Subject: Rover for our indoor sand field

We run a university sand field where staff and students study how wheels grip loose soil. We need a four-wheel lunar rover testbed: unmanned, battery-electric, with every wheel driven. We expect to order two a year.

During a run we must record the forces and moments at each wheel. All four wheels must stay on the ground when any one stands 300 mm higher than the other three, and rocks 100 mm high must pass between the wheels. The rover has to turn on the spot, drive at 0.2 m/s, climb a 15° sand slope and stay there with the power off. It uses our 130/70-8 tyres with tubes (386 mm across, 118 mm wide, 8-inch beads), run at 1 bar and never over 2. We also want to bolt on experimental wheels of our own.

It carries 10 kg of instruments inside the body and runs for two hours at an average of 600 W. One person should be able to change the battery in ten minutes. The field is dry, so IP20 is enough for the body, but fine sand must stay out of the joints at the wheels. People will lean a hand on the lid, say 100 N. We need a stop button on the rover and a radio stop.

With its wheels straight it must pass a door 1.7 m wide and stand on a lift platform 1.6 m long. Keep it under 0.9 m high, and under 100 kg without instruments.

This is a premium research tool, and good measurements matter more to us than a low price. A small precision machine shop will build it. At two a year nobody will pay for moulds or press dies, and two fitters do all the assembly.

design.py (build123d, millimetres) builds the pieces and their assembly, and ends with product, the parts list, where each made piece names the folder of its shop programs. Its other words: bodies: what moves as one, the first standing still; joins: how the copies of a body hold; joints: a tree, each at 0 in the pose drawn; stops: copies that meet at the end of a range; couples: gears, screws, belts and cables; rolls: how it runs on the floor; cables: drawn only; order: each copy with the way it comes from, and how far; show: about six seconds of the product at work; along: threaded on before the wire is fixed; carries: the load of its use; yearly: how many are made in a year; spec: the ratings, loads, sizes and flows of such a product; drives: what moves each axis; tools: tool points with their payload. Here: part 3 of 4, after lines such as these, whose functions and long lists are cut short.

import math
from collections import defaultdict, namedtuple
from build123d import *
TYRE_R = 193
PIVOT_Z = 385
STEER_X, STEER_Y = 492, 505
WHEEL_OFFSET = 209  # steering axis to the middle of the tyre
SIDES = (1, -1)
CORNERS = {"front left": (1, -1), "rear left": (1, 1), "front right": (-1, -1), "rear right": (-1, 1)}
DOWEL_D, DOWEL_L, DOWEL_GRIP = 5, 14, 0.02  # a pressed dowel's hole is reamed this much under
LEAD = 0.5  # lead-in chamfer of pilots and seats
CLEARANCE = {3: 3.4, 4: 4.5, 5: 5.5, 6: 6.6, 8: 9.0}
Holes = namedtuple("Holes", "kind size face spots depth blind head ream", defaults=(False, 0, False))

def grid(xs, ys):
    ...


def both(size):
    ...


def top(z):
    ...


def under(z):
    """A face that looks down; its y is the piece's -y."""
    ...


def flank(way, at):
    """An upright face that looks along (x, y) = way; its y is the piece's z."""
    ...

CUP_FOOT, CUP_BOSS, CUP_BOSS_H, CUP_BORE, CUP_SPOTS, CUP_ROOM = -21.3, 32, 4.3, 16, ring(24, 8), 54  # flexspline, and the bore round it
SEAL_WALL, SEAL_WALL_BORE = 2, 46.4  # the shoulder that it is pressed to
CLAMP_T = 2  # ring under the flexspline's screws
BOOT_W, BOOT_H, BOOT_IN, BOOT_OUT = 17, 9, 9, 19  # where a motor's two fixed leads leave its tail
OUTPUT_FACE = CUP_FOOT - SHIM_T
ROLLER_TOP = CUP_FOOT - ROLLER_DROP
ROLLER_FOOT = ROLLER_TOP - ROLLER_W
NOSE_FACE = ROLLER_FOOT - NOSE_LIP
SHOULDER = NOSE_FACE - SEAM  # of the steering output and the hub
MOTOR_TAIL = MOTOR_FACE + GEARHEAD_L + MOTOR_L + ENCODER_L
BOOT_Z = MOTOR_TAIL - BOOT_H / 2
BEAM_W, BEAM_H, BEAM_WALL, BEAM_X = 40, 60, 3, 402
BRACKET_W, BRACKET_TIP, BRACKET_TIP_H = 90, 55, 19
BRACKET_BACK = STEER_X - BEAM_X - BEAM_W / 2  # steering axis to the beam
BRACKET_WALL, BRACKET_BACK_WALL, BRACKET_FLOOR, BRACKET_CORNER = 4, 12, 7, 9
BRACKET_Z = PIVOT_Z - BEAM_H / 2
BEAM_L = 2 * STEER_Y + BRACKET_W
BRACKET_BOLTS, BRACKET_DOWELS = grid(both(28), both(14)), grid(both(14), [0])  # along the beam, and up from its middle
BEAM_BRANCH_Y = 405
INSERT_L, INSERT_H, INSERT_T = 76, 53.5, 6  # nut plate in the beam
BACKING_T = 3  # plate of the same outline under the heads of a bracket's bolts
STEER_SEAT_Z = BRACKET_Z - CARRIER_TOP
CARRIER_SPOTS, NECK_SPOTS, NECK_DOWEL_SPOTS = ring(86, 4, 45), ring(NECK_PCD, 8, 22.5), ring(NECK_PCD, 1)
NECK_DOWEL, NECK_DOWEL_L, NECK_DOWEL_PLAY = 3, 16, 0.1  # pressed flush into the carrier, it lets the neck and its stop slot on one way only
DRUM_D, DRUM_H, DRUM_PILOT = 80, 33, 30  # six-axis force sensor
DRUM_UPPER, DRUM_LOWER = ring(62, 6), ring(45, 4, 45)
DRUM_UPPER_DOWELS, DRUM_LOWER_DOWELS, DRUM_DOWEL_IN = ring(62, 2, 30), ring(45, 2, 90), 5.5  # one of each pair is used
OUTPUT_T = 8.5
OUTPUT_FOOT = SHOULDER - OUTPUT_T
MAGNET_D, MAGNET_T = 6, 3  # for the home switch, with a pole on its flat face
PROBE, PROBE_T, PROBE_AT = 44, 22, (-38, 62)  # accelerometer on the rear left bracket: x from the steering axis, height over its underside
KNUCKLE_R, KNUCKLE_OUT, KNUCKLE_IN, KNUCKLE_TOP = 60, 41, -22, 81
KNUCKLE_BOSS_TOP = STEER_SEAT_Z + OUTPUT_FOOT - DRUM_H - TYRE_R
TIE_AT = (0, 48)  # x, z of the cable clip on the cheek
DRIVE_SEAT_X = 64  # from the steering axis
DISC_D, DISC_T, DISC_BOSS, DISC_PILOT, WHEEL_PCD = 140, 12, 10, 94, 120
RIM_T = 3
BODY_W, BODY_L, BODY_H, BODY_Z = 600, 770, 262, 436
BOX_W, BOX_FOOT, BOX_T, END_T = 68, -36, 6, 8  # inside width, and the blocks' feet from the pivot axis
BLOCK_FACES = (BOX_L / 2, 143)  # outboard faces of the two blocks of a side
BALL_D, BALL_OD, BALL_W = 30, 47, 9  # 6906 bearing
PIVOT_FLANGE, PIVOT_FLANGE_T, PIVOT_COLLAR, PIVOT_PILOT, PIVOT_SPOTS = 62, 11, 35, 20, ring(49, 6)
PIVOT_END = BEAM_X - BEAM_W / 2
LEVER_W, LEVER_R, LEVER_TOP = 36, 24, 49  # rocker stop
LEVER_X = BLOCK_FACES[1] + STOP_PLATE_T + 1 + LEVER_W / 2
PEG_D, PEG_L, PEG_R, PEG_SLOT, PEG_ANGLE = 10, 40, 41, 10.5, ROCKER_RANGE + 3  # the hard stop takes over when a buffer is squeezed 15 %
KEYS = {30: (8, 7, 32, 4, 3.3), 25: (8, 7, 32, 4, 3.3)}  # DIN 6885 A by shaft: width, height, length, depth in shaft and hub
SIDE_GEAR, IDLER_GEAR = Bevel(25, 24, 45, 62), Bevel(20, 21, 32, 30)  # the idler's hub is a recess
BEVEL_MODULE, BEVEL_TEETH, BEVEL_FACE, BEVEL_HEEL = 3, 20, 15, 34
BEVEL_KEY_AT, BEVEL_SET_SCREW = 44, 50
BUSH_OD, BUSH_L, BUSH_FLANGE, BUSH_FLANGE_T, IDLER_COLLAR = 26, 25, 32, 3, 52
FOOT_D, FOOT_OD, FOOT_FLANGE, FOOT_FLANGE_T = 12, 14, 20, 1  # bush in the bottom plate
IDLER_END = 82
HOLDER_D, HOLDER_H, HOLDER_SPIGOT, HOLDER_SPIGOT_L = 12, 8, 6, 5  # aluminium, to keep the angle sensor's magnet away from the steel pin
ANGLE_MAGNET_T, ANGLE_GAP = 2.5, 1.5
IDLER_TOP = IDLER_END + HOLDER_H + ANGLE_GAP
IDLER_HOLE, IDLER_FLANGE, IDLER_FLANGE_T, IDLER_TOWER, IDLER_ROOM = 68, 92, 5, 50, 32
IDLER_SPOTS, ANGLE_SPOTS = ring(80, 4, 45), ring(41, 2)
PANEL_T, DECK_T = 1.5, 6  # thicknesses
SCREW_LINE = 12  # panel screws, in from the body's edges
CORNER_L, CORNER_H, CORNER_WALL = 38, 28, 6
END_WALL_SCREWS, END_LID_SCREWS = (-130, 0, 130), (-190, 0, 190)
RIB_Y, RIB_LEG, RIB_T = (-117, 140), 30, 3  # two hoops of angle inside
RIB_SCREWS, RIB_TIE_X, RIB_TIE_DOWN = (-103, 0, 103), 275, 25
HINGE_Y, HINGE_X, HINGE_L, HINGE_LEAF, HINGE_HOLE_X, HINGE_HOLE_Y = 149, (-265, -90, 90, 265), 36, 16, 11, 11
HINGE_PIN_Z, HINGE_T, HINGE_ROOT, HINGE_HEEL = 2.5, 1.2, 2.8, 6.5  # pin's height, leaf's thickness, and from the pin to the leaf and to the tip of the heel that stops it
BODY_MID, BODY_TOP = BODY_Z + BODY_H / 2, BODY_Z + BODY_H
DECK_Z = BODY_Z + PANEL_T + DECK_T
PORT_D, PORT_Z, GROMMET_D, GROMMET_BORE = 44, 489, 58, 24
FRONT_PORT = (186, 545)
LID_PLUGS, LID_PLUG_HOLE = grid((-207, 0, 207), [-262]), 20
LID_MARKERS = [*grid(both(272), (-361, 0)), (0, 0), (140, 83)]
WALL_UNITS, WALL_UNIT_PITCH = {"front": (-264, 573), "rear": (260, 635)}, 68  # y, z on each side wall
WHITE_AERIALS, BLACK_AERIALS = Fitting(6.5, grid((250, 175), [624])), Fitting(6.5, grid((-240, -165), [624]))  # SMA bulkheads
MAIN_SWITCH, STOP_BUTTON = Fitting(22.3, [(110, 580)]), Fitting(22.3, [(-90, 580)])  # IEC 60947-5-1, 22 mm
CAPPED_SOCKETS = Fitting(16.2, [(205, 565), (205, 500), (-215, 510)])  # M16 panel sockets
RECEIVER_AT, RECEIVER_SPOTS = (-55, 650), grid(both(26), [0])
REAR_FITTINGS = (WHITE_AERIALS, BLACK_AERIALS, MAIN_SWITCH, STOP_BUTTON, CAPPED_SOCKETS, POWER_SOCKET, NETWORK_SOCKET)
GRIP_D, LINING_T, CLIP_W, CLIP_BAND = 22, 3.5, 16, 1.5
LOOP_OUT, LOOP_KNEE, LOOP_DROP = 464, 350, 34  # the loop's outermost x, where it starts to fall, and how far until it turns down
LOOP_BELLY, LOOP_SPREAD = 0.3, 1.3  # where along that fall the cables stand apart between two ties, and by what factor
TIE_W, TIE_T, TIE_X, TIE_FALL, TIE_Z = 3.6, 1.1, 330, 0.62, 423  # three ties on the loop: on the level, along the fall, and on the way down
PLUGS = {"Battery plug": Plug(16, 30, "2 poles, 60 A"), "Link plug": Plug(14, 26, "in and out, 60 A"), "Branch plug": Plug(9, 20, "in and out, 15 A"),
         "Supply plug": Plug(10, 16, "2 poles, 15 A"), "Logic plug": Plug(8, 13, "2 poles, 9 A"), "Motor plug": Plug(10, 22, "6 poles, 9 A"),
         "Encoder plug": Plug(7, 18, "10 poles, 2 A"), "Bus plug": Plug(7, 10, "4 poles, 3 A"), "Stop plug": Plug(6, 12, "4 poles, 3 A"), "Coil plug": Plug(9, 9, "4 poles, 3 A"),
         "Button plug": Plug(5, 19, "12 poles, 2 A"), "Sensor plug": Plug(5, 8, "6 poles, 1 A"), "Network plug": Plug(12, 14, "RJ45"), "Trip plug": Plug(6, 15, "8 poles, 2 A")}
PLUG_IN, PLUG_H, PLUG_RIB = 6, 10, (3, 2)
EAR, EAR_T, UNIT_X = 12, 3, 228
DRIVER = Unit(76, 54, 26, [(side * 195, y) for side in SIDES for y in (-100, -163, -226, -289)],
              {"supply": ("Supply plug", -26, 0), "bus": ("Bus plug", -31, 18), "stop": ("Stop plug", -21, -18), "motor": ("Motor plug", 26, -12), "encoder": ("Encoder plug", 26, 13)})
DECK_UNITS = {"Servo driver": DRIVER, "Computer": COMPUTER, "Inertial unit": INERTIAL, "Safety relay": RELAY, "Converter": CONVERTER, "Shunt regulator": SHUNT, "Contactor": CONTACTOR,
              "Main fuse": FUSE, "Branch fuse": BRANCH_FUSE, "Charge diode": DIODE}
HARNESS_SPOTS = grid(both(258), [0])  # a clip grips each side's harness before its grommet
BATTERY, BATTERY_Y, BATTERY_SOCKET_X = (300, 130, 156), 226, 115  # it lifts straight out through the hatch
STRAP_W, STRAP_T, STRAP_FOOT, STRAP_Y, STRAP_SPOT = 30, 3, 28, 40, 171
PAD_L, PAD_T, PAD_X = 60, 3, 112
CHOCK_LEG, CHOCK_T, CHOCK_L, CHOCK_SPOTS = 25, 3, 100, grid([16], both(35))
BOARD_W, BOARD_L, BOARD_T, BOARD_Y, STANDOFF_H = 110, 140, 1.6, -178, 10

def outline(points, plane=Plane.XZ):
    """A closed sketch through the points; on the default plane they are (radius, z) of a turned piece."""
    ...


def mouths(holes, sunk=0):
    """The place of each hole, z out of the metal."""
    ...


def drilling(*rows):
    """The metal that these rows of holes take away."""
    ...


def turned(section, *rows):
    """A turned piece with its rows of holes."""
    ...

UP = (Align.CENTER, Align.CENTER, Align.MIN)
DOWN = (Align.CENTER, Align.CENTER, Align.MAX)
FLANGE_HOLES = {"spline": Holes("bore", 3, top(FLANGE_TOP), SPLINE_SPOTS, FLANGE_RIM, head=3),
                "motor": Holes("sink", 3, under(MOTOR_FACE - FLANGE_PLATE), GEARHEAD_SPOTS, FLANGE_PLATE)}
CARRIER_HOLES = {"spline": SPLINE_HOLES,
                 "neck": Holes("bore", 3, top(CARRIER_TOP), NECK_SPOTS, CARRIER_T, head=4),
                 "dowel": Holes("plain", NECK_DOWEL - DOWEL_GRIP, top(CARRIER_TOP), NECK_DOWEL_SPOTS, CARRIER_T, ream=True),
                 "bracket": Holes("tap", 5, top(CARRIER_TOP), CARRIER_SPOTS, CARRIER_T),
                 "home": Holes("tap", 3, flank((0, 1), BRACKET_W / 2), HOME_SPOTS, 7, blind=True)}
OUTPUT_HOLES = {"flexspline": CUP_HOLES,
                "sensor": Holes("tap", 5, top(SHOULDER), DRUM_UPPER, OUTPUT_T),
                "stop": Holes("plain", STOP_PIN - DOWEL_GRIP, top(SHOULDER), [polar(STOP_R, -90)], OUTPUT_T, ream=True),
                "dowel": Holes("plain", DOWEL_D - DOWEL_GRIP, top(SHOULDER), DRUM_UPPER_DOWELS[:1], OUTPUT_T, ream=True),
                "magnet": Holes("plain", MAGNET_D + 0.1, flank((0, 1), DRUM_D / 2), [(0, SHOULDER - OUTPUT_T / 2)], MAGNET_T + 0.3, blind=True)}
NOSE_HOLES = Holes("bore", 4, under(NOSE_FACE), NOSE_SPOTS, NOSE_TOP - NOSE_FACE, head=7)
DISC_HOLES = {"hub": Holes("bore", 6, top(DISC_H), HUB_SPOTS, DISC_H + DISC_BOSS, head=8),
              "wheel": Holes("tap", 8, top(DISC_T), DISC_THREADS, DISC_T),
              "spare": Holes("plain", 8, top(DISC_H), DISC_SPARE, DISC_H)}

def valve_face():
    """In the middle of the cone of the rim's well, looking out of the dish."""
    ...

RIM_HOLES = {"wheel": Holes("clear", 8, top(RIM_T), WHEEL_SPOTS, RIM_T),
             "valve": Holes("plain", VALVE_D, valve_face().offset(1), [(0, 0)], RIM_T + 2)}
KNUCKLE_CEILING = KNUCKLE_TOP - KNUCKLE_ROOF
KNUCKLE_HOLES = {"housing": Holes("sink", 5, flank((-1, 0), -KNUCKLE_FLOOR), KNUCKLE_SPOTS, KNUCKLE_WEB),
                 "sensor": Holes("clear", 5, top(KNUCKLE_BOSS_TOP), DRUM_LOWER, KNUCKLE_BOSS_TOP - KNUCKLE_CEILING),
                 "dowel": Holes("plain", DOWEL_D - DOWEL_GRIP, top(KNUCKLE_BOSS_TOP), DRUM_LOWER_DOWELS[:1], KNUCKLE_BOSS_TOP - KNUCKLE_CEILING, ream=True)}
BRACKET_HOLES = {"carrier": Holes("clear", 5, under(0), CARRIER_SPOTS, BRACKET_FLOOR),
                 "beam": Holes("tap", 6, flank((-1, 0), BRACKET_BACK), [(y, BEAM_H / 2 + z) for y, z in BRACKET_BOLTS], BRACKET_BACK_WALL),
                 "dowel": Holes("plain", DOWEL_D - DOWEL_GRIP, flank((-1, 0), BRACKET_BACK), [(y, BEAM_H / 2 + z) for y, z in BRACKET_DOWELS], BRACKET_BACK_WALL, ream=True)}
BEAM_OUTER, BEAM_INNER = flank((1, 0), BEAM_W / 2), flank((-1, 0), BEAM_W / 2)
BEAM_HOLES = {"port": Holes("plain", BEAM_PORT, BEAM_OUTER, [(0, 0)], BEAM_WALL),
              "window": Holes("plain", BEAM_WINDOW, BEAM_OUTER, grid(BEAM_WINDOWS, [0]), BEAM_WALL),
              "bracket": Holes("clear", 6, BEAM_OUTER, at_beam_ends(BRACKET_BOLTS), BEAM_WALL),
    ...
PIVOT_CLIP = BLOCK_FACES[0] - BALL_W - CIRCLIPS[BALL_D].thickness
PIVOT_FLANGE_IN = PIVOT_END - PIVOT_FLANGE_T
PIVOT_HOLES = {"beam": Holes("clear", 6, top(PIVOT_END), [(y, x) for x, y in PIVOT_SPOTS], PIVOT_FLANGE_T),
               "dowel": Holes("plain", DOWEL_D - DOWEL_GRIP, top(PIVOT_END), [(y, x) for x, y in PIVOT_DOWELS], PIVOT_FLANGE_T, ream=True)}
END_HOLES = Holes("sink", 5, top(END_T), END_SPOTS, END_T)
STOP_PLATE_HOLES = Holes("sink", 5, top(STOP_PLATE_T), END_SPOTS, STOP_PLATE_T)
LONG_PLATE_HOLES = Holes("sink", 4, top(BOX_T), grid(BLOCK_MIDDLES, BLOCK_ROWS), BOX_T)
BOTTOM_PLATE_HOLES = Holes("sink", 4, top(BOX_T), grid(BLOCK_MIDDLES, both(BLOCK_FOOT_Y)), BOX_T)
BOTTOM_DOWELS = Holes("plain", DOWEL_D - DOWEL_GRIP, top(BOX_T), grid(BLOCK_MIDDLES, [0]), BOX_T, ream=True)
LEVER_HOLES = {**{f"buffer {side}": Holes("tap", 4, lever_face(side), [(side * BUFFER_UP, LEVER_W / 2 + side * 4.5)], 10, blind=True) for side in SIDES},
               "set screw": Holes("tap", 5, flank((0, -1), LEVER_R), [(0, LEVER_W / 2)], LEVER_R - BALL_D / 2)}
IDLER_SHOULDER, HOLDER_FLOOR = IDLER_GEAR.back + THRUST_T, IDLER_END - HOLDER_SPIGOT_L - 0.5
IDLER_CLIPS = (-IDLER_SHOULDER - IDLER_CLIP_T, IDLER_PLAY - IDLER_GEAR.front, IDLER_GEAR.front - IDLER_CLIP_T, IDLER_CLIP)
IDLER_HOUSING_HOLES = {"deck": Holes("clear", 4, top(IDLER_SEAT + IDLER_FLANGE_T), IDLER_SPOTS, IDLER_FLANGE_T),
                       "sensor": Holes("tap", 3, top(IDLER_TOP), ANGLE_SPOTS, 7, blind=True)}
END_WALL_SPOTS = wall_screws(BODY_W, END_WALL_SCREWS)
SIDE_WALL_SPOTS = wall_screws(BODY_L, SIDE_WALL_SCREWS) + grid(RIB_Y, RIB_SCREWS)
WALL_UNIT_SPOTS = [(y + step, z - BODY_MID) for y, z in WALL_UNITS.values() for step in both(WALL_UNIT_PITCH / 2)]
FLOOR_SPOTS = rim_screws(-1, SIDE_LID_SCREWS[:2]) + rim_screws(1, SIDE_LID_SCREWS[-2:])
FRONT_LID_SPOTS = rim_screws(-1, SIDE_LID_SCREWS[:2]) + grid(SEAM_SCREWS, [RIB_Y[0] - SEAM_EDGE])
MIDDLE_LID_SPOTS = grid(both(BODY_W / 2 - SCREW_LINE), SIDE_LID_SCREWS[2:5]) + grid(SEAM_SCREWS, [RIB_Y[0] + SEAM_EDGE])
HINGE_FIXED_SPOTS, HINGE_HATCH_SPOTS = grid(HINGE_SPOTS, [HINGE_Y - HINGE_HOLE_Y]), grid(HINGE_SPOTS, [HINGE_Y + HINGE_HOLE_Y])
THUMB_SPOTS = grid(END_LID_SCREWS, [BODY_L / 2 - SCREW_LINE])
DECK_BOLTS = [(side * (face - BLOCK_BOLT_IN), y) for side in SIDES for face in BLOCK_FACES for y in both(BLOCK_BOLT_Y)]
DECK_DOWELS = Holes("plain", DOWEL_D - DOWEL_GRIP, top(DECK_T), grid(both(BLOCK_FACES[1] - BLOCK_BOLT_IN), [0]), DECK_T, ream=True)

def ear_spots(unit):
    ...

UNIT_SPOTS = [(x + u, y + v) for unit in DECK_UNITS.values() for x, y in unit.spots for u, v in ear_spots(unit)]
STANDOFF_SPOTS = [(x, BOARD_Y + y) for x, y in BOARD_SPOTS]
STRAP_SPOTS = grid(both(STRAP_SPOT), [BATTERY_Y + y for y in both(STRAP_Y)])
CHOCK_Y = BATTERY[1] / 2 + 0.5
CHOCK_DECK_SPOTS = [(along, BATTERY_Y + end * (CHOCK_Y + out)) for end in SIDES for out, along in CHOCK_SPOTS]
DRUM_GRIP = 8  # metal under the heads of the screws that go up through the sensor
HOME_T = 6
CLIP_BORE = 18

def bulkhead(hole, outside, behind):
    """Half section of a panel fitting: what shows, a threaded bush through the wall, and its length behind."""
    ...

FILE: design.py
def make_aerial(diameter, height):
    """A swivel whip, folded up along y."""
    reach, r = 40, diameter / 2
    with BuildPart() as aerial:
        revolve(outline(bulkhead(WHITE_AERIALS.hole, [(5, 0), (5, 16), (4, 17), (4, reach), (0, reach)], 10)), axis=Axis.Z)
        with Locations(Plane.ZX * Pos(reach, 0)):
            add(turned([(0, -6), (r - 1.5, -6), (r - 0.5, -4), (r - 0.5, 24), (r, 26), (r - 0.5, height - 3), (r - 2.5, height), (0, height)]))
    return aerial.part


def make_main_switch():
    with BuildPart() as switch:
        revolve(outline(bulkhead(MAIN_SWITCH.hole, [(16, 0), (16, 14), (14, 17), (0, 17)], 45)), axis=Axis.Z)
        Box(6, 26, 23, align=UP)
    return switch.part


def make_stop_button():
    return turned(bulkhead(STOP_BUTTON.hole, [(14.5, 0), (14.5, 8), (9, 8), (9, 13), (18, 13), (18, 20), (13, 24), (0, 25)], 45))


def make_capped_socket():
    """With its dust cap, and the loop of the cap's strap hanging below."""
    with BuildPart() as socket:
        revolve(outline(bulkhead(CAPPED_SOCKETS.hole, [(11, 0), (11, 3), (9.5, 3), (9.5, 13), (8, 14), (0, 14)], 20)), axis=Axis.Z)
        with Locations(Plane.YZ * Pos(-21, 13)):
            Cylinder(12.5, 3)
            Cylinder(11, 3, mode=Mode.SUBTRACT)
    return socket.part


def make_sealed_socket(fitting, behind):
    """With its cap on."""
    return turned(bulkhead(fitting.hole, [(16, 0), (16, 4), (13, 4), (13, 18), (11, 20), (0, 20)], behind))


def make_receiver():
    """The radio stop's receiver, with its stub aerial up along y."""
    with BuildPart() as receiver:
        with BuildSketch():
            RectangleRounded(64, 50, 4)
        extrude(amount=26)
        with Locations(Plane.ZX * Pos(15, 0, 25)):
            add(turned([(0, 0), (6, 0), (6, 8), (4.5, 9), (4.5, 58), (3.5, 59), (0, 59)]))
        add(drilling(Holes("plain", 3, under(0), RECEIVER_SPOTS, 6)), mode=Mode.SUBTRACT)
    return receiver.part


WALL_UNIT, WALL_PITCH, WALL_LINK = (84, 60, 28), 16, 18  # the sockets for the computer and the safety relay lie this far under the row


def make_wall_unit(links):
    """A radio or interface box, screwed to the inside of a wall; its sockets look away from the wall."""
    with BuildPart() as unit:
        with BuildSketch():
            RectangleRounded(*WALL_UNIT[:2], 4)
        extrude(amount=WALL_UNIT[2])
        with Locations(top(WALL_UNIT[2])):
            with GridLocations(WALL_PITCH, 0, 5, 1):
                Cylinder(4.5, 6, align=UP)
            with Locations([(k * WALL_PITCH, WALL_LINK) for k in range(links)]):
                Cylinder(4.5, 6, align=UP)
        add(drilling(Holes("plain", 3, under(0), grid(both(WALL_UNIT_PITCH / 2), [0]), 6)), mode=Mode.SUBTRACT)
    return unit.part


# ================================================================ bought: on the deck
def plug_outline(name):
    """Of a plug's tongue and of its socket."""
    width, length, _ = PLUGS[name]
    with BuildSketch() as tongue:
        Rectangle(width, length)
        with Locations((width / 2, length / 4)):
            Rectangle(*PLUG_RIB)
    return tongue.sketch


def make_plug(name):
    width, length, _ = PLUGS[name]
    with BuildPart() as plug:
        extrude(plug_outline(name), -PLUG_IN)
        chamfer(plug.edges().group_by(Axis.Z)[0], LEAD)
        Box(width + 4, length + 2, PLUG_H, align=UP)
    return plug.part


def make_deck_unit(unit, fins=0):
    with BuildPart() as case:
        with BuildSketch():
            RectangleRounded(unit.length + 2 * EAR, min(unit.width, 40), 3)
            with Locations(ear_spots(unit)):
                Circle(CLEARANCE[3] / 2, mode=Mode.SUBTRACT)
        extrude(amount=EAR_T)
        with BuildSketch():
            RectangleRounded(unit.length, unit.width, 2.5)
        extrude(amount=unit.height)
        for plug, x, y in unit.sockets.values():
            extrude(Pos(x, y, unit.height) * plug_outline(plug), -PLUG_IN, mode=Mode.SUBTRACT)
        if fins:
            with Locations(top(unit.height)):
                with GridLocations(6, 0, fins, 1):
                    Box(3, unit.width, 6, align=DOWN, mode=Mode.SUBTRACT)
    return case.part


BATTERY_SOCKET = Pos(BATTERY_SOCKET_X, 0, BATTERY[2])


def make_battery():
    """With its socket and carrying handle, both between the straps."""
    with BuildPart() as pack:
        Box(*BATTERY, align=UP)
        fillet(pack.edges(), 4)
        extrude(BATTERY_SOCKET * plug_outline("Battery plug"), -PLUG_IN, mode=Mode.SUBTRACT)
        with BuildSketch(Plane.XZ):
            with Locations((0, BATTERY[2])):
                RectangleRounded(130, 80, 16)
                RectangleRounded(110, 60, 8, mode=Mode.SUBTRACT)
        extrude(amount=10, both=True)
    return pack.part


def make_angle_sensor():
    with BuildPart() as sensor:
        Cylinder(IDLER_TOWER / 2 - 1, EAR_T, align=UP)
        Cylinder(15, 14, align=UP)
        add(drilling(Holes("clear", 3, top(EAR_T), ANGLE_SPOTS, EAR_T)), mode=Mode.SUBTRACT)
    return sensor.part


# ================================================================ where each copy goes, on which body, and in what order
PLACES, BODIES, JOINS = defaultdict(list), defaultdict(list, chassis=[]), []
FLIP = Rot(180, 0, 0)


def fix(name, body, *places):
    """Adds copies of a piece to a body, and gives their names."""
    names = [f"{name}-{len(PLACES[name]) + k + 1}" for k in range(len(places))]
    PLACES[name] += places
    BODIES[body] += names
    return names


def last(name):
    return f"{name}-{len(PLACES[name])}"


def join(name, other, how):
    JOINS.append([last(name), last(other), how])


def step(names, place, travel):
    """They come in along the z of this place; from its -z if travel is negative."""
    way = Plane(place).z_dir * math.copysign(1, travel)
    return {"put": names, "from": [round(v, 4) for v in way], "travel": abs(travel)}


def put(name, body, places, travel):
    places = places if isinstance(places, list) else [places]
    return step(fix(name, body, *places), places[0], travel)


def screws(name, body, frame, holes, grip=0, travel=40):
    """A screw in each of a row of holes; grip: metal that lies on the face before the head bears."""
    return put(name, body, [frame * place for place in mouths(holes, holes.head - grip)], travel)


def group(name, steps, place, travel):
    return [{"group": name, "steps": steps}, step([f"@{name}"], place, travel)]


def axes(origin, x, y):
    return Plane(origin, x_dir=x, z_dir=Vector(x).cross(Vector(y))).location


def at(frame, spots, z=0):
    return [frame * Pos(x, y, z) for x, y in spots]


def half_turn(sign):
    return Rot(0, 0, 0 if sign > 0 else 180)


def rocker(side):
    return "left rocker" if side > 0 else "right rocker"


def on_wall(way, along, z):
    """On the outside of a wall: along is the rover's x on the end walls and its y on the sides."""
    x, y = (way[0] * BODY_W / 2, along) if way[0] else (along, way[1] * BODY_L / 2)
    return Pos(x, y, z) * flank(way, 0).location


def dowel_steps(body, frame, holes, host, sunk, travel, dowel="Dowel 5x14"):
    """A dowel pressed into each of a row of holes; sunk: its far end, from the mouth."""
    pressed = put(dowel, body, [frame * place for place in mouths(holes, sunk)], travel)
    JOINS.extend([name, last(host), "press"] for name in pressed["put"])
    return [pressed]


def diamond_step(body, face, spot, host):
    """A diamond pin, pressed in until its head stands on this face, with its relieved sides toward the pilot at the face's origin."""
    pressed = put("Diamond pin", body, face * Pos(*spot, DRUM_DOWEL_IN - DOWEL_L) * Rot(0, 0, math.degrees(math.atan2(spot[1], spot[0]))), 40)
    join("Diamond pin", host, "press")
    return pressed


def bearing_steps(name, fixed, moving, frame, nose, output):
    """Seal and bearing into their nose, the output with its felt and seal track through them, and the nut."""
    foot, shoulder = frame * Pos(0, 0, ROLLER_FOOT), frame * Pos(0, 0, SHOULDER)
    steps = [put(nose, fixed, frame, 60), put("Lip seal", fixed, frame * Pos(0, 0, NOSE_FACE + SEAL_WALL), 40),
             step(fix("Output bearing outer ring", fixed, foot) + fix("Output bearing inner ring", moving, foot), frame, 50),
             *group(f"{name} output", [*output(), put("Seal track", moving, shoulder, 40), put("Felt ring", moving, shoulder, 40)], frame, -60),
             put("Bearing nut", moving, frame * Pos(0, 0, ROLLER_TOP), 40)]
    join("Lip seal", nose, "press")  # its rubber case is drawn as squeezed
    return steps


def gearing_steps(name, kind, fixed, moving, rotor, frame, leads):
    """The strain wave set, closed by the gearmotor on its flange."""
    boss, can = CUP_FOOT + CUP_BOSS_H, frame * Rot(0, 0, leads)
    motor = [step(fix(f"{kind} gearhead", fixed, frame) + fix(f"{kind} motor", fixed, can) + fix(f"{kind} lead boot", fixed, can) + fix(f"{kind} gearhead shaft", rotor, frame), frame, 60),
             put("Motor flange", fixed, frame, -50), screws("Sunk screw M3x8", fixed, frame, FLANGE_HOLES["motor"]),
             put(f"{kind} wave generator", rotor, frame, -40), put("Washer screw", rotor, frame * FLIP, 30)]
    return [put("Friction shim", moving, frame * Pos(0, 0, OUTPUT_FACE), 70), put(f"{kind} flexspline", moving, frame, 70), put("Clamp ring", moving, frame * Pos(0, 0, boss), 70),
            put("Cap screw M3x12", moving, at(frame, CUP_SPOTS, boss + CLAMP_T), 70), put(f"{kind} circular spline", fixed, frame, 50),
            *group(f"{name} {kind.lower()} gearmotor", motor, frame, 60), screws("Cap screw M3x16", fixed, frame, FLANGE_HOLES["spline"], travel=50)]


def marker_steps(body, place, host):
    names = fix("Marker base", body, place) + fix("Marker ball", body, place)
    JOINS.append([names[0], host, "glue"])
    return [step(names, place, 40)]


def drive_steps(name, axle):
    knuckle, wheel = f"{name} knuckle", f"{name} wheel"
    frame = axle * Pos(DRIVE_SEAT_X, 0, 0) * Rot(0, -90, 0)
    steps = bearing_steps(f"{name} drive", knuckle, wheel, frame, "Drive nose", lambda: [put("Hub", wheel, frame, 60)])
    steps += [put("Drive housing", knuckle, frame, 50), screws("Cap screw M4x25", knuckle, frame, NOSE_HOLES, travel=50),
              *gearing_steps(name, "Drive", knuckle, wheel, f"{name} drive rotor", frame, -90)]
    return group(f"{name} drive", steps, frame, -150)


def corner_steps(name, side, end):
    """Steering unit, force sensor, knuckle and wheel drive under their bracket."""
    beam, knuckle = rocker(side), f"{name} knuckle"
    foot = Pos(side * STEER_X, end * STEER_Y, 0)
    frame = foot * Pos(0, 0, STEER_SEAT_Z) * half_turn(-end)  # its +y looks to the rover's middle
    axle, tray = (foot * Pos(0, 0, z) * half_turn(side) for z in (TYRE_R, BRACKET_Z))
    drum = frame * Pos(0, 0, OUTPUT_FOOT)

    def output():
        steps = [put("Steering output", knuckle, frame, 40), put("Stop pin", knuckle, frame * mouths(OUTPUT_HOLES["stop"], OUTPUT_T)[0], 40),
                 diamond_step(knuckle, drum * FLIP, (DRUM_UPPER_DOWELS[0][0], -DRUM_UPPER_DOWELS[0][1]), "Steering output"),
                 put("Magnet", knuckle, frame * mouths(OUTPUT_HOLES["magnet"], MAGNET_T + 0.3)[0], 20)]
        join("Stop pin", "Steering output", "press")
        join("Magnet", "Steering output", "glue")
        return steps

    def knuckle_steps():
        steps = [put("Knuckle", knuckle, axle, 30), diamond_step(knuckle, axle * Pos(0, 0, KNUCKLE_BOSS_TOP), DRUM_LOWER_DOWELS[0], "Knuckle")]
        return group(f"{name} dowelled knuckle", steps, axle, -30)

    steps = bearing_steps(f"{name} steering", beam, knuckle, frame, "Steering neck", output)
    carrier = [put("Steering carrier", beam, frame, 50), *dowel_steps(beam, frame, CARRIER_HOLES["dowel"], "Steering carrier", NECK_DOWEL_L, 45, "Neck dowel")]
    steps += [*group(f"{name} dowelled carrier", carrier, frame, 50), screws("Cap screw M3x12", beam, frame, CARRIER_HOLES["neck"], travel=50),
              *gearing_steps(name, "Steering", beam, knuckle, f"{name} steering rotor", frame, 0),
              put("Force sensor", knuckle, drum, -30), put("Cap screw M5x16", knuckle, at(drum * FLIP, DRUM_UPPER, DRUM_GRIP), 60),
              *knuckle_steps(), put("Cap screw M5x25", knuckle, at(axle * FLIP, DRUM_LOWER, -KNUCKLE_CEILING), 40),
              *drive_steps(name, axle), screws("Sunk screw M5x20", knuckle, axle, KNUCKLE_HOLES["housing"], travel=100),
              put("Corner bracket", beam, tray, 200), put("Cap screw M5x16", beam, at(tray, CARRIER_SPOTS, BRACKET_FLOOR), 80),
              step(fix("Home sensor", beam, frame), frame * Rot(-90, 0, 0), 30), screws("Cap screw M3x12", beam, frame, CARRIER_HOLES["home"], HOME_T),
              *dowel_steps(beam, tray, BRACKET_HOLES["dowel"], "Corner bracket", DOWEL_L - BEAM_WALL, 30)]
    for fitting, way in (("Cable clip", end), ("Tie mount", -end)):
        steps.append(put(fitting, knuckle, foot * Pos(side * TIE_AT[0], 0, TYRE_R + TIE_AT[1]) * flank((0, way), KNUCKLE_R).location, 30))
        join(fitting, "Knuckle", "glue")
    if name == "rear left":
        steps.append(put("Accelerometer", beam, tray * flank((0, -1), BRACKET_W / 2).location * Pos(*PROBE_AT), 30))
        join("Accelerometer", "Corner bracket", "glue")
    steps += marker_steps(beam, frame * Pos(0, 0, MOTOR_TAIL), last("Steering motor"))
    inside = foot * half_turn(side) * Pos(0, 0, PIVOT_Z) * flank((-1, 0), BRACKET_BACK + BEAM_WALL).location
    return [*group(f"{name} corner", steps, tray * Rot(0, 90, 0), 60), put("Cap screw M6x16", beam, at(inside, BRACKET_BOLTS, BACKING_T), 70)]


def wheel_steps(name, side, end):
    wheel = f"{name} wheel"
    middle = Pos(side * STEER_X, end * STEER_Y, TYRE_R) * half_turn(side) * Pos(WHEEL_OFFSET, 0, 0) * Rot(0, 90, 0)
    disc = middle * Pos(0, 0, -RIM_T - DISC_T)
    tyre = [put("Outer rim", wheel, middle, 70), step(fix("Inner rim", wheel, middle * FLIP), middle, -70),
            put("Valve", wheel, middle * valve_face().location, -40), put("Tyre", wheel, middle, 130)]
    join("Inner rim", "Outer rim", "weld")  # TIG, 5356 filler, with the halves bolted together on a mandrel; the tyre is levered on afterwards
    join("Valve", "Outer rim", "press")  # it belongs to the inner tube, whose pressure holds it in the hole
    join("Tyre", "Outer rim", "press")
    join("Tyre", "Inner rim", "press")
    return [put("Hub disc", wheel, disc, 40), screws("Cap screw M6x30", wheel, disc, DISC_HOLES["hub"]),
            *group(f"{name} wheel", tyre, middle, 100), screws("Wheel bolt", wheel, middle, RIM_HOLES["wheel"], travel=90)]


def keyed_steps(body, frame, shaft, key_at, screw_at, hub):
    """Key, hub and set screw on a shaft along z; hub gives the steps that slide it on."""
    _, height, _, depth, _ = KEYS[shaft]
    key, across = frame * Pos(shaft / 2 - depth, 0, key_at), Rot(0, 90, 0)
    return [step(fix("Key 8x7", body, key), key * across, 20), *hub(), put("Set screw M5x6", body, key * Pos(height + 6, 0, screw_at - key_at) * across, 30)]


def beam_steps(side):
    """The insert slides in on a rod, and is drawn to the wall by its own two screws; so are the backing plates."""
    beam, frame = rocker(side), Pos(0, 0, PIVOT_Z) * half_turn(side) * Pos(BEAM_X, 0, 0)
    steps = [put("Beam", beam, frame, 80), step(fix("Beam insert", beam, frame * Plane.YZ.offset(BEAM_WALL - BEAM_W / 2).location), frame * Rot(90, 0, 0), BEAM_L / 2 + INSERT_L),
             screws("Sunk screw M3x8", beam, frame, BEAM_HOLES["insert"])]
    for y in both(STEER_Y):
        backing, nut = frame * Pos(0, y, 0) * flank((-1, 0), BEAM_WALL - BEAM_W / 2).location, frame * Pos(0, y, BEAM_H / 2 - BEAM_WALL - 5.2)
        mouth = frame * Rot(math.copysign(90, -y), 0, 0)
        steps += [step(fix("Backing plate", beam, backing), mouth, BRACKET_W + 10), step(fix("Nut M6", beam, nut), mouth, 70), put("Eye bolt", beam, frame * Pos(0, y, BEAM_H / 2), 30)]
    port = frame * BEAM_OUTER.location
    steps.append(step(fix("Beam gland", beam, port) + fix("Gland lining", beam, port), port, 20))
    join("Beam gland", "Beam", "snap")
    return [*steps, screws("Sunk screw M3x6", beam, frame, BEAM_HOLES["backing"])]


def rocker_steps(side):
    """A beam on its shaft, with the shaft's two bearing blocks, stop lever and gear."""
    beam, half = rocker(side), Pos(0, 0, PIVOT_Z) * half_turn(side)
    shaft = half * Rot(0, 90, 0)  # its keyways look down
    outer, inner = (half * Plane.YZ.offset(face).location for face in BLOCK_FACES)
    lever, flange = half * Plane.YZ.offset(LEVER_X - LEVER_W / 2).location, half * flank((-1, 0), -PIVOT_FLANGE_IN).location

    def block(place):
        seat = place * Pos(0, 0, -BALL_W)
        steps = [put("Bearing block", "chassis", place, 40), step(fix("Pivot bearing outer ring", "chassis", seat) + fix("Pivot bearing inner ring", beam, seat), place, 30)]
        join("Pivot bearing outer ring", "Bearing block", "press")  # H7 seat and js5 shaft: push fits, drawn at their nominal sizes
        join("Pivot shaft", "Pivot bearing inner ring", "press")
        return steps

    def stop():
        steps = [put("Stop lever", beam, lever, 40), put("Stop peg", beam, inner * Pos(0, PEG_R, 1), -50),
                 *[screws("Stop buffer", beam, lever, LEVER_HOLES[f"buffer {way}"], travel=30) for way in SIDES]]
        join("Stop peg", "Stop lever", "press")
        return group(f"{beam} stop", steps, lever, -200)

    dowelled = [put("Pivot shaft", beam, shaft, 20), *dowel_steps(beam, shaft, PIVOT_HOLES["dowel"], "Pivot shaft", PIVOT_FLANGE_T, 30)]
    steps = [*beam_steps(side), *group(f"{beam} shaft", dowelled, shaft, -20), put("Cap screw M6x20", beam, at(flange, PIVOT_SPOTS), PIVOT_END),
             *group(f"{beam} outer bearing", [*block(outer), put("End plate", "chassis", outer, 30), screws("Sunk screw M5x20", "chassis", outer, END_HOLES)], outer, -300),
             put("Circlip 30", beam, shaft * Pos(0, 0, PIVOT_CLIP), -280), *keyed_steps(beam, shaft, BALL_D, LEVER_X, LEVER_X, stop),
             *group(f"{beam} inner bearing", [*block(inner), put("Stop plate", "chassis", inner, 30), screws("Sunk screw M5x20", "chassis", inner, STOP_PLATE_HOLES)], inner, -150),
             put("Gear shim", beam, shaft * Pos(0, 0, SIDE_GEAR.back), -60), *keyed_steps(beam, shaft, SIDE_GEAR.bore, BEVEL_KEY_AT, BEVEL_SET_SCREW, lambda: [put("Side gear", beam, shaft, -60)])]
    join("Circlip 30", "Pivot shaft", "snap")
    return group(beam, steps, shaft, BODY_W / 2)


def cross_box_steps():
    """The rockers slide in from the sides, into mesh with the idlers. Dowels place their blocks and the cross pin's foot before any screw is tight."""
    bottom, deck = under(PIVOT_Z + BOX_FOOT).location, Pos(0, 0, DECK_Z - DECK_T)
    foot = [put("Bottom plate", "chassis", bottom, 30), put("Foot bush", "chassis", bottom * Pos(0, 0, -FOOT_FLANGE_T), -20), *dowel_steps("chassis", bottom, BOTTOM_DOWELS, "Bottom plate", DOWEL_L, -30)]
    join("Foot bush", "Bottom plate", "press")  # H7 hole; the bush is drawn as fitted
    steps = [*[s for side in SIDES for s in rocker_steps(side)], *dowel_steps("chassis", deck, DECK_DOWELS, "Deck", DOWEL_L, 30), *group("bottom plate", foot, bottom, 30),
             screws("Sunk screw M4x12", "chassis", bottom, BOTTOM_PLATE_HOLES), put("Cap screw M5x16", "chassis", at(deck, DECK_BOLTS, DECK_T), 40)]
    for end in SIDES:
        face = Pos(0, 0, PIVOT_Z) * flank((0, end), BOX_W / 2).location
        steps += [put("Long plate", "chassis", face, 90), screws("Sunk screw M4x12", "chassis", face, LONG_PLATE_HOLES)]
    return steps


def idler_steps():
    frame = Pos(0, 0, PIVOT_Z)
    shaft = frame * Rot(0, 0, 180 / BEVEL_TEETH)

    def clip(k, travel):
        placed = put("Circlip 20", "idler", shaft * Pos(0, 0, IDLER_CLIPS[k]), travel)
        join("Circlip 20", "Idler shaft", "snap")
        return placed

    tip = shaft * Pos(0, 0, IDLER_END)
    pin = [put("Idler shaft", "idler", shaft, 60), put("Thrust washer", "idler", shaft * Pos(0, 0, IDLER_GEAR.back), -90), put("Idler gear", "idler", shaft, -90), clip(2, -80), clip(1, -40),
           put("Idler gear", "lower idler", shaft * FLIP, 40), put("Thrust washer", "idler", shaft * Pos(0, 0, -IDLER_SHOULDER), -30), clip(0, -30),
           put("Magnet holder", "idler", tip, 20), put("Angle magnet", "idler", tip * Pos(0, 0, HOLDER_H - ANGLE_MAGNET_T), 20)]
    steps = [put("Idler housing", "chassis", frame, 40), put("Idler bush", "chassis", frame * Pos(0, 0, IDLER_COLLAR), -40), *group("cross pin", pin, frame, -60), clip(3, 30),
             put("Angle sensor", "chassis", frame * Pos(0, 0, IDLER_TOP), 20), screws("Cap screw M3x8", "chassis", frame, IDLER_HOUSING_HOLES["sensor"], EAR_T)]
    JOINS.append(["Idler gear-1", "Idler shaft-1", "glue"])  # retaining compound: it only has to turn the pin for the sensor
    join("Idler bush", "Idler housing", "press")  # H7 seat; the bush is drawn as fitted
    join("Magnet holder", "Idler shaft", "glue")
    join("Angle magnet", "Magnet holder", "glue")
    return [*group("idler", steps, frame, 120), screws("Cap screw M4x10", "chassis", frame, IDLER_HOUSING_HOLES["deck"])]


def frame_step(name, up, ways, come):
    """Corners, side rails or end rails at the bottom (up = -1) or the top of the body; ways: the (x, y) signs of each."""
    places = []
    for s, e in ways:
        edges = [(-s, 0, 0), (0, -e, 0)][::-s * e * up] if s and e else [(-s, -e, 0), (0, 0, -up)]
        places.append(axes((s * BODY_W / 2, e * BODY_L / 2, BODY_MID + up * BODY_H / 2), *edges))
    return step(fix(name, "chassis", *places), come, 60)


def unit_place(unit, copy):
    x, y = unit.spots[copy]
    return Pos(x, y, DECK_Z) * half_turn(-1 if x < 0 else 1)


def plug_place(unit, socket, copy=0):
    _, x, y = unit.sockets[socket]
    return unit_place(unit, copy) * Pos(x, y, unit.height)


def deck_steps():
    deck, plugs = Pos(0, 0, DECK_Z), []
    steps = [step(fix("Harness clip", "chassis", place) + fix("Clip lining", "chassis", place * Pos(-CLIP_W / 2, 0, PORT_Z - DECK_Z) * Rot(0, 90, 0)), deck, 30)
             for place in at(deck, HARNESS_SPOTS)]
    for name, unit in DECK_UNITS.items():
        steps.append(put(name, "chassis", [unit_place(unit, copy) for copy in range(len(unit.spots))], 80))
        for copy, host in enumerate(steps[-1]["put"]):
            for socket, (plug, _, _) in unit.sockets.items():
                plugs += fix(plug, "chassis", plug_place(unit, socket, copy))
                JOINS.append([plugs[-1], host, "press"])  # it latches; the latch is not drawn
    chocks = [axes((0, BATTERY_Y + end * CHOCK_Y, DECK_Z), (0, end, 0), (0, 0, 1)) for end in SIDES]
    return [*steps, put("Cap screw M3x8", "chassis", at(deck, UNIT_SPOTS, EAR_T), 80), put("Standoff", "chassis", at(deck, STANDOFF_SPOTS), 30),
            put("Power board", "chassis", deck * Pos(0, BOARD_Y, STANDOFF_H), 60), put("Button screw M3x6", "chassis", at(deck, STANDOFF_SPOTS, STANDOFF_H + BOARD_T), 40),
            step(fix("Battery chock", "chassis", *chocks), deck, 60), put("Cap screw M4x8", "chassis", at(deck, CHOCK_DECK_SPOTS, CHOCK_T), 60), step(plugs, deck, 40)]


BATTERY_PLACE = Pos(0, BATTERY_Y, DECK_Z)

def battery_steps():
    """Straight down through the hatch's opening."""
    steps = [put("Battery", "chassis", BATTERY_PLACE, BODY_H)]
    for number, place in enumerate(at(BATTERY_PLACE, grid([0], both(STRAP_Y))), 1):
        strap = [put("Battery strap", "chassis", place, 20), put("Battery pad", "chassis", at(place, grid(both(PAD_X), [0]), BATTERY[2]), -BODY_H)]
        JOINS.extend([pad, last("Battery strap"), "glue"] for pad in strap[1]["put"])
        steps += group(f"strap {number}", strap, place, BODY_H)
    steps += [put("Cap screw M4x8", "chassis", at(Pos(0, 0, DECK_Z), STRAP_SPOTS, STRAP_T), BODY_H), put("Battery plug", "chassis", BATTERY_PLACE * BATTERY_SOCKET, 40)]
    join("Battery plug", "Battery", "press")  # it latches; the latch is not drawn
    return steps


REAR_NAMES = ("White aerial", "Black aerial", "Main switch", "Stop button", "Capped socket", "Power socket", "Network socket")
INWARD = Pos(0, 0, -PANEL_T)


def wall_screw_step(way, spots):
    return put("Button screw M3x6", "chassis", [on_wall(way, u, BODY_MID + v) for u, v in spots], 20)


def at_foot(spots, foot):
    """Those of a wall's screws that go into the floor's frame (foot = True), or the others."""
    return [(u, v) for u, v in spots if (v < CORNER_H - BODY_H / 2 and u not in RIB_Y) == foot]


def side_wall_steps(side):
    """On the bench the panel takes its posts, top corners, top rail, uprights and units, one by one; then it is screwed to the floor's frame."""
    way, face = (side, 0), on_wall((side, 0), 0, BODY_MID)
    inside, spots = face * FLIP, SIDE_WALL_SPOTS
    posts = [axes((side * BODY_W / 2, end * BODY_L / 2, BODY_MID), (-side, 0, 0), (0, -end, 0)) for end in SIDES]
    uprights = [axes((side * (BODY_W / 2 - PANEL_T), y - look * (RIB_LEG / 2 + RIB_T), BODY_MID), (0, look, 0), (-side, 0, 0)) for y, look in zip(RIB_Y, SIDES)]
    wall = [put("Side wall", "chassis", Pos(side * (BODY_W - PANEL_T) / 2 - PANEL_T / 2, 0, BODY_MID) * Plane.YZ.location, 20), put("Grommet", "chassis", on_wall(way, 0, PORT_Z), 20),
            step(fix("Post", "chassis", *posts), inside, 60), frame_step("Body corner", 1, grid([side], SIDES), inside), frame_step("Side rail", 1, [way], inside),
            step(fix("Upright", "chassis", *uprights), inside, 60),
            *[put(name, "chassis", on_wall(way, y, z) * INWARD * FLIP, 20) for name, (y, z) in zip(("Sensor interface", "Radio"), WALL_UNITS.values())],
            wall_screw_step(way, at_foot(spots, False) + WALL_UNIT_SPOTS)]
    join("Grommet", "Side wall", "snap")
    return [*group(f"side wall {side}", wall, face, 80), wall_screw_step(way, at_foot(spots, True))]


def cross_bar_steps():
    """Both hoops open toward the middle of the body, where a driver has room."""
    steps = []
    for name, y, look in zip(("Front bar", "Rear bar"), RIB_Y, SIDES):
        heel = y - look * RIB_LEG / 2
        ties = Pos(0, heel, BODY_TOP - RIB_TIE_DOWN) * flank((0, look), RIB_T).location
        steps += [step(fix(name, "chassis", axes((0, heel, BODY_TOP - PANEL_T), (0, look, 0), (0, 0, -1))), Pos(), 40), put("Cap screw M3x8", "chassis", at(ties, grid(both(RIB_TIE_X), [0])), 40)]
    return steps


def end_wall_steps(name, end, fittings):
    """The panel takes its top rail and its fittings on the bench."""
    way, face = (0, end), on_wall((0, end), 0, BODY_MID)
    rail_spots = grid(END_WALL_SCREWS, [BODY_H / 2 - SCREW_LINE])
    wall = [put(name, "chassis", Pos(0, end * (BODY_L - PANEL_T) / 2 + PANEL_T / 2, BODY_MID) * Plane.XZ.location, 20), frame_step("End rail", 1, [way], face * FLIP),
            wall_screw_step(way, rail_spots), *fittings(way)]
    return [*group(name.lower(), wall, face, 70), wall_screw_step(way, [spot for spot in END_WALL_SPOTS if spot not in rail_spots])]


def front_fittings(way):
    steps = [put("Blind grommet", "chassis", on_wall(way, *FRONT_PORT), 20)]
    join("Blind grommet", "Front wall", "snap")
    return steps


def rear_fittings(way):
    steps = []
    for name, fitting in zip(REAR_NAMES, REAR_FITTINGS):
        places = [on_wall(way, x, z) for x, z in fitting.spots]
        steps += [put(name, "chassis", places, 60), put(f"Panel nut {fitting.hole - 0.2:.0f}", "chassis", [place * INWARD * FLIP for place in places], 60)]
    return [*steps, put("Stop receiver", "chassis", on_wall(way, *RECEIVER_AT), 20), put("Button screw M3x6", "chassis", at(on_wall(way, *RECEIVER_AT) * INWARD * FLIP, RECEIVER_SPOTS), 20)]


def lid_steps():
    lid_top, lids = Pos(0, 0, BODY_TOP), Pos(0, 0, BODY_TOP - PANEL_T)
    steps = [put("Front lid", "chassis", lids, 30), put("Middle lid", "chassis", lids, 30), put("Button screw M3x6", "chassis", at(lid_top, FRONT_LID_SPOTS + MIDDLE_LID_SPOTS), 20)]
    hatch = [put("Hatch", "hatch", lids, 30)]
    for x in HINGE_X:
        pin = lid_top * Pos(x, HINGE_Y, 0)
        hatch.append(step(fix("Hinge outer leaf", "hatch", pin) + fix("Hinge inner leaf", "chassis", pin * half_turn(-1)), pin, 20))
    hatch += [put("Button screw M3x6", "hatch", at(lid_top, HINGE_HATCH_SPOTS, HINGE_T), 20), put("Nut M3", "hatch", at(lids, HINGE_HATCH_SPOTS, -2.4), -20)]
    for number, place in enumerate(at(lid_top, THUMB_SPOTS), 1):
        hatch.append(step(fix("Thumb screw ferrule", "hatch", place) + fix("Thumb screw", f"thumb screw {number}", place), place, 20))
        join("Thumb screw ferrule", "Hatch", "press")  # it clinches itself in the sheet, and is drawn as set
    steps += [*battery_steps(), *group("hatch", hatch, lids, 30), put("Button screw M3x6", "chassis", at(lid_top, HINGE_FIXED_SPOTS, HINGE_T), 20)]
    for place in at(lid_top, LID_PLUGS):
        steps.append(put("Hole plug", "chassis", place, 20))
        join("Hole plug", "Front lid", "snap")
    for x, y in LID_MARKERS:
        steps += marker_steps("chassis", lid_top * Pos(x, y, 0), last("Front lid" if y < RIB_Y[0] else "Middle lid"))
    return steps


def body_steps():
    floor = Pos(0, 0, BODY_Z)
    return [frame_step("Body corner", -1, CORNERS.values(), floor), frame_step("Side rail", -1, grid(SIDES, [0]), floor), frame_step("End rail", -1, grid([0], SIDES), floor),
            put("Button screw M3x6", "chassis", at(floor * FLIP, FLOOR_SPOTS), 20), *deck_steps(), *[s for side in SIDES for s in side_wall_steps(side)], *cross_bar_steps(),
            *end_wall_steps("Front wall", -1, front_fittings), *end_wall_steps("Rear wall", 1, rear_fittings), *lid_steps()]


def tie_step():
    fall = Vector(LOOP_OUT - LOOP_KNEE, 0, -LOOP_DROP)
    spots = [((TIE_X, 0, PORT_Z), (1, 0, 0)), (Vector(LOOP_KNEE, 0, PORT_Z) + fall * TIE_FALL, fall), ((LOOP_OUT, 0, TIE_Z), (0, 0, -1))]
    places = [half_turn(side) * Plane(point, x_dir=(0, 1, 0), z_dir=way).location for side in SIDES for point, way in spots]
    return {"put": fix("Harness tie", "chassis", *places), "in_place": "tied"}


def rover_steps():
    steps = [put("Deck", "chassis", Pos(0, 0, DECK_Z - DECK_T), 40), *idler_steps(), put("Floor", "chassis", Pos(0, 0, BODY_Z), -110), *cross_box_steps()]
    for name, (side, end) in CORNERS.items():
        steps += corner_steps(name, side, end)
    lamp = Pos(BEAM_W / 2 - BEAM_X, -STEER_Y, PIVOT_Z) * Rot(0, 90, 0)
    steps += [step(fix("Lamp bezel", rocker(-1), lamp) + fix("Lamp lens", rocker(-1), lamp), lamp, 30), *body_steps(), tie_step()]
    join("Lamp bezel", "Beam", "snap")
    for name, (side, end) in CORNERS.items():
        steps += wheel_steps(name, side, end)
    return steps


ORDER = rover_steps()


# ================================================================ cables
def cable(d, finish, corners):
    """A cable along straight legs with round bends. corners: (body, point) or (body, point, largest radius); each bend is as wide as its legs allow."""
    points = [Vector(c[1]) for c in corners]
    legs = [b - a for a, b in zip(points, points[1:])]
    ways = [leg.normalized() for leg in legs]
    tans = [0, *(math.tan(math.radians(a.get_angle(b)) / 2) for a, b in zip(ways, ways[1:])), 0]
    through = [(corners[0][0], points[0], ways[0])]
    for k in range(1, len(points) - 1):
        radius = min(*((legs[i].length - 2) / (tans[i] + tans[i + 1]) for i in (k - 1, k)), *corners[k][2:], 90)
        before, after = ways[k - 1], ways[k]
        crown = points[k] + (after - before).normalized() * (radius * (math.hypot(1, tans[k]) - 1))
        through += [(corners[k][0], p, w) for p, w in ((points[k] - before * radius * tans[k], before), (crown, (before + after).normalized()), (points[k] + after * radius * tans[k], after))]
    through.append((corners[-1][0], points[-1], ways[-1]))
    return {"d": d, "finish": finish, "through": [[body, [round(v, 2) for v in p], [round(v, 3) for v in w]] for body, p, w in through]}


def plug_top(unit, socket, copy=0, y=0):
    return plug_place(unit, socket, copy).position + Vector(0, y, PLUG_H)


def wall_socket(side, unit, k, down=0):
    y, z = WALL_UNITS[unit]
    return Vector(side * (BODY_W / 2 - PANEL_T - WALL_UNIT[2] - 6), y + WALL_PITCH * k, z - down)


# A cable's place in the bundle: diameter, y off the middle, height off the beam's middle, and x inside the beam.
Lane = namedtuple("Lane", "d y z x")
DRIVE_LANES, STEER_LANES = (Lane(7, 3.5, -7.4, 397), Lane(7, 3.5, 1.6, 397)), (Lane(6, 3, 8.1, 397), Lane(6, 8.2, -2.9, 403))
FORCE_LANE, HOME_LANE, LAMP_LANE = Lane(4, 7.6, 5.4, 404), Lane(3, 9.8, 2.7, 409), Lane(3, 0, -3.6, 410)
WRAP_D = 16
BLACK = "black rubber"


def trunk(side, end, lane, inside_x, height):
    """Down inside the body, out through clip and grommet, round the loop and through the gland into the beam."""
    y, port, low = end * lane.y, PORT_Z - lane.z, PIVOT_Z + lane.z
    knee, turn = Vector(side * LOOP_KNEE, y, port), Vector(side * (LOOP_OUT - lane.z), y, port - LOOP_DROP + 0.3 * lane.z)
    belly = knee + (turn - knee) * LOOP_BELLY + Vector(0, y, -lane.z) * (LOOP_SPREAD - 1)
    return [("chassis", (side * inside_x, y, height)), ("chassis", (side * inside_x, y, port), 25), ("chassis", knee), ("chassis", belly), ("chassis", knee + (turn - knee) * TIE_FALL),
            ("chassis", turn), (rocker(side), (turn.X, y, low)), (rocker(side), (side * lane.x, y, low), 3.3 * lane.d)]


def corner_cables(name, side, end):
    beam, knuckle = rocker(side), f"{name} knuckle"
    first = (0 if side > 0 else 4) + (0 if end > 0 else 2)  # this corner's drive and steering drivers

    def near(body, x, y, z, *radius):
        """Outboard of, and beyond, the steering axis."""
        return (body, (side * (STEER_X + x), end * (STEER_Y + y), z), *radius)

    def from_driver(copy, k, lane):
        start, height = plug_top(DRIVER, ("motor", "encoder")[k], copy), 555 + 8 * (copy % 4)
        return [("chassis", start), ("chassis", (start.X, start.Y, height)), *trunk(side, end, lane, 120 + 16 * (copy % 4) + 8 * k, height)]

    def from_interface(k, lane):
        start = wall_socket(side, "front", k)
        return [("chassis", start), ("chassis", start - Vector(side * (30 + 5 * k), 0, -20)), *trunk(side, end, lane, 205 + 5 * k, start.Z + 25)]

    def branch(lane, y=0):
        return near(beam, lane.x - STEER_X, BEAM_BRANCH_Y - STEER_Y + y, PIVOT_Z + lane.z, 3.3 * lane.d)

    cables, out = [], BEAM_BRANCH_Y - STEER_Y
    tie_y, boot_x = KNUCKLE_R + CLIP_BORE / 2 + 2.5, DRIVE_SEAT_X - BOOT_Z

    def drive_lead(k):
        """k: 0 for the phase lead, 1 for the encoder's, a half for the line between them."""
        up, (low, high) = (k - 0.5) * 7.4, DRIVE_LANES
        tie_z = TYRE_R + TIE_AT[1] + up
        return [near(beam, low.x - STEER_X, 62 + up / 2, PIVOT_Z + low.z + k * (high.z - low.z)), near(beam, -103, 98 + up, 308 + up / 2), near(knuckle, -45, 116, 254 + up),
                near(knuckle, 28, tie_y + 47, tie_z), near(knuckle, 28, tie_y, tie_z), near(knuckle, boot_x, tie_y, tie_z), near(knuckle, boot_x, -up, tie_z), near(knuckle, boot_x, -up, TYRE_R + BOOT_OUT)]

    for k, lane in enumerate(DRIVE_LANES):
        cables.append(cable(lane.d, BLACK, [*from_driver(first, k, lane), *drive_lead(k)]))
    # Spiral wrap round both leads, in the loop that hangs between beam and knuckle; it is drawn as a plain sleeve
    middle = drive_lead(0.5)
    wrap = cable(WRAP_D, "black plastic", [(beam, Vector(middle[0][1]) - Vector(0, end * STEER_Y, 0)), *middle])
    cables.append({**wrap, "through": wrap["through"][1:11]})
    for k, lane in enumerate(STEER_LANES):
        aside, boot_z = (k - 0.5) * 6.4, STEER_SEAT_Z + BOOT_Z
        cables.append(cable(lane.d, BLACK, [*from_driver(first + 1, k, lane), branch(lane, -6 * k), near(beam, -42 - aside, out - 6 * k, PIVOT_Z + lane.z), near(beam, -30 + aside, out - 8, 335),
                                            near(beam, aside, -66, 335), near(beam, aside, -60, boot_z), near(beam, aside, -BOOT_OUT, boot_z)]))
    gland_z = STEER_SEAT_Z + OUTPUT_FOOT - 11
    cables.append(cable(FORCE_LANE.d, BLACK, [*from_interface(end, FORCE_LANE), branch(FORCE_LANE, 6), near(beam, -55, out + 6, PIVOT_Z + FORCE_LANE.z), near(beam, -48, out + 8, 305),
                                              near(knuckle, -36, -92, 258), near(knuckle, 0, -84, 262), near(knuckle, 0, -76, gland_z), near(knuckle, 0, -DRUM_D / 2 - 8, gland_z)]))
    home_z = STEER_SEAT_Z + OUTPUT_FOOT + 5
    cables.append(cable(HOME_LANE.d, BLACK, [*from_interface(2 * end, HOME_LANE), branch(HOME_LANE), near(beam, -58, out, PIVOT_Z + HOME_LANE.z), near(beam, -50, out + 12, home_z),
                                             near(beam, 0, -82, home_z), near(beam, 0, -BRACKET_W / 2 - 11, home_z)]))
    if name == "front right":
        cables.append(cable(LAMP_LANE.d, BLACK, [*from_interface(0, LAMP_LANE), near(beam, LAMP_LANE.x - STEER_X, 0, PIVOT_Z + LAMP_LANE.z),
                                                 near(beam, -BRACKET_BACK - BEAM_W, 0, PIVOT_Z + LAMP_LANE.z)]))
    if name == "rear left":
        (x, z), y, half = PROBE_AT, -(BRACKET_W + PROBE_T) / 2, PROBE / 2 / math.sqrt(2)
        cables.append(cable(LAMP_LANE.d, BLACK, [*from_interface(0, LAMP_LANE), branch(LAMP_LANE, 6), near(beam, -62, out + 6, PIVOT_Z + LAMP_LANE.z), near(beam, -55, out + 10, BRACKET_Z + z + 20),
                                                 near(beam, -15, y - 8, BRACKET_Z + z + 45), near(beam, -30, y, BRACKET_Z + z + 85), near(beam, x - half - 32, y, BRACKET_Z + z + half + 32),
                                                 near(beam, x - half, y, BRACKET_Z + z + half)]))
    return cables
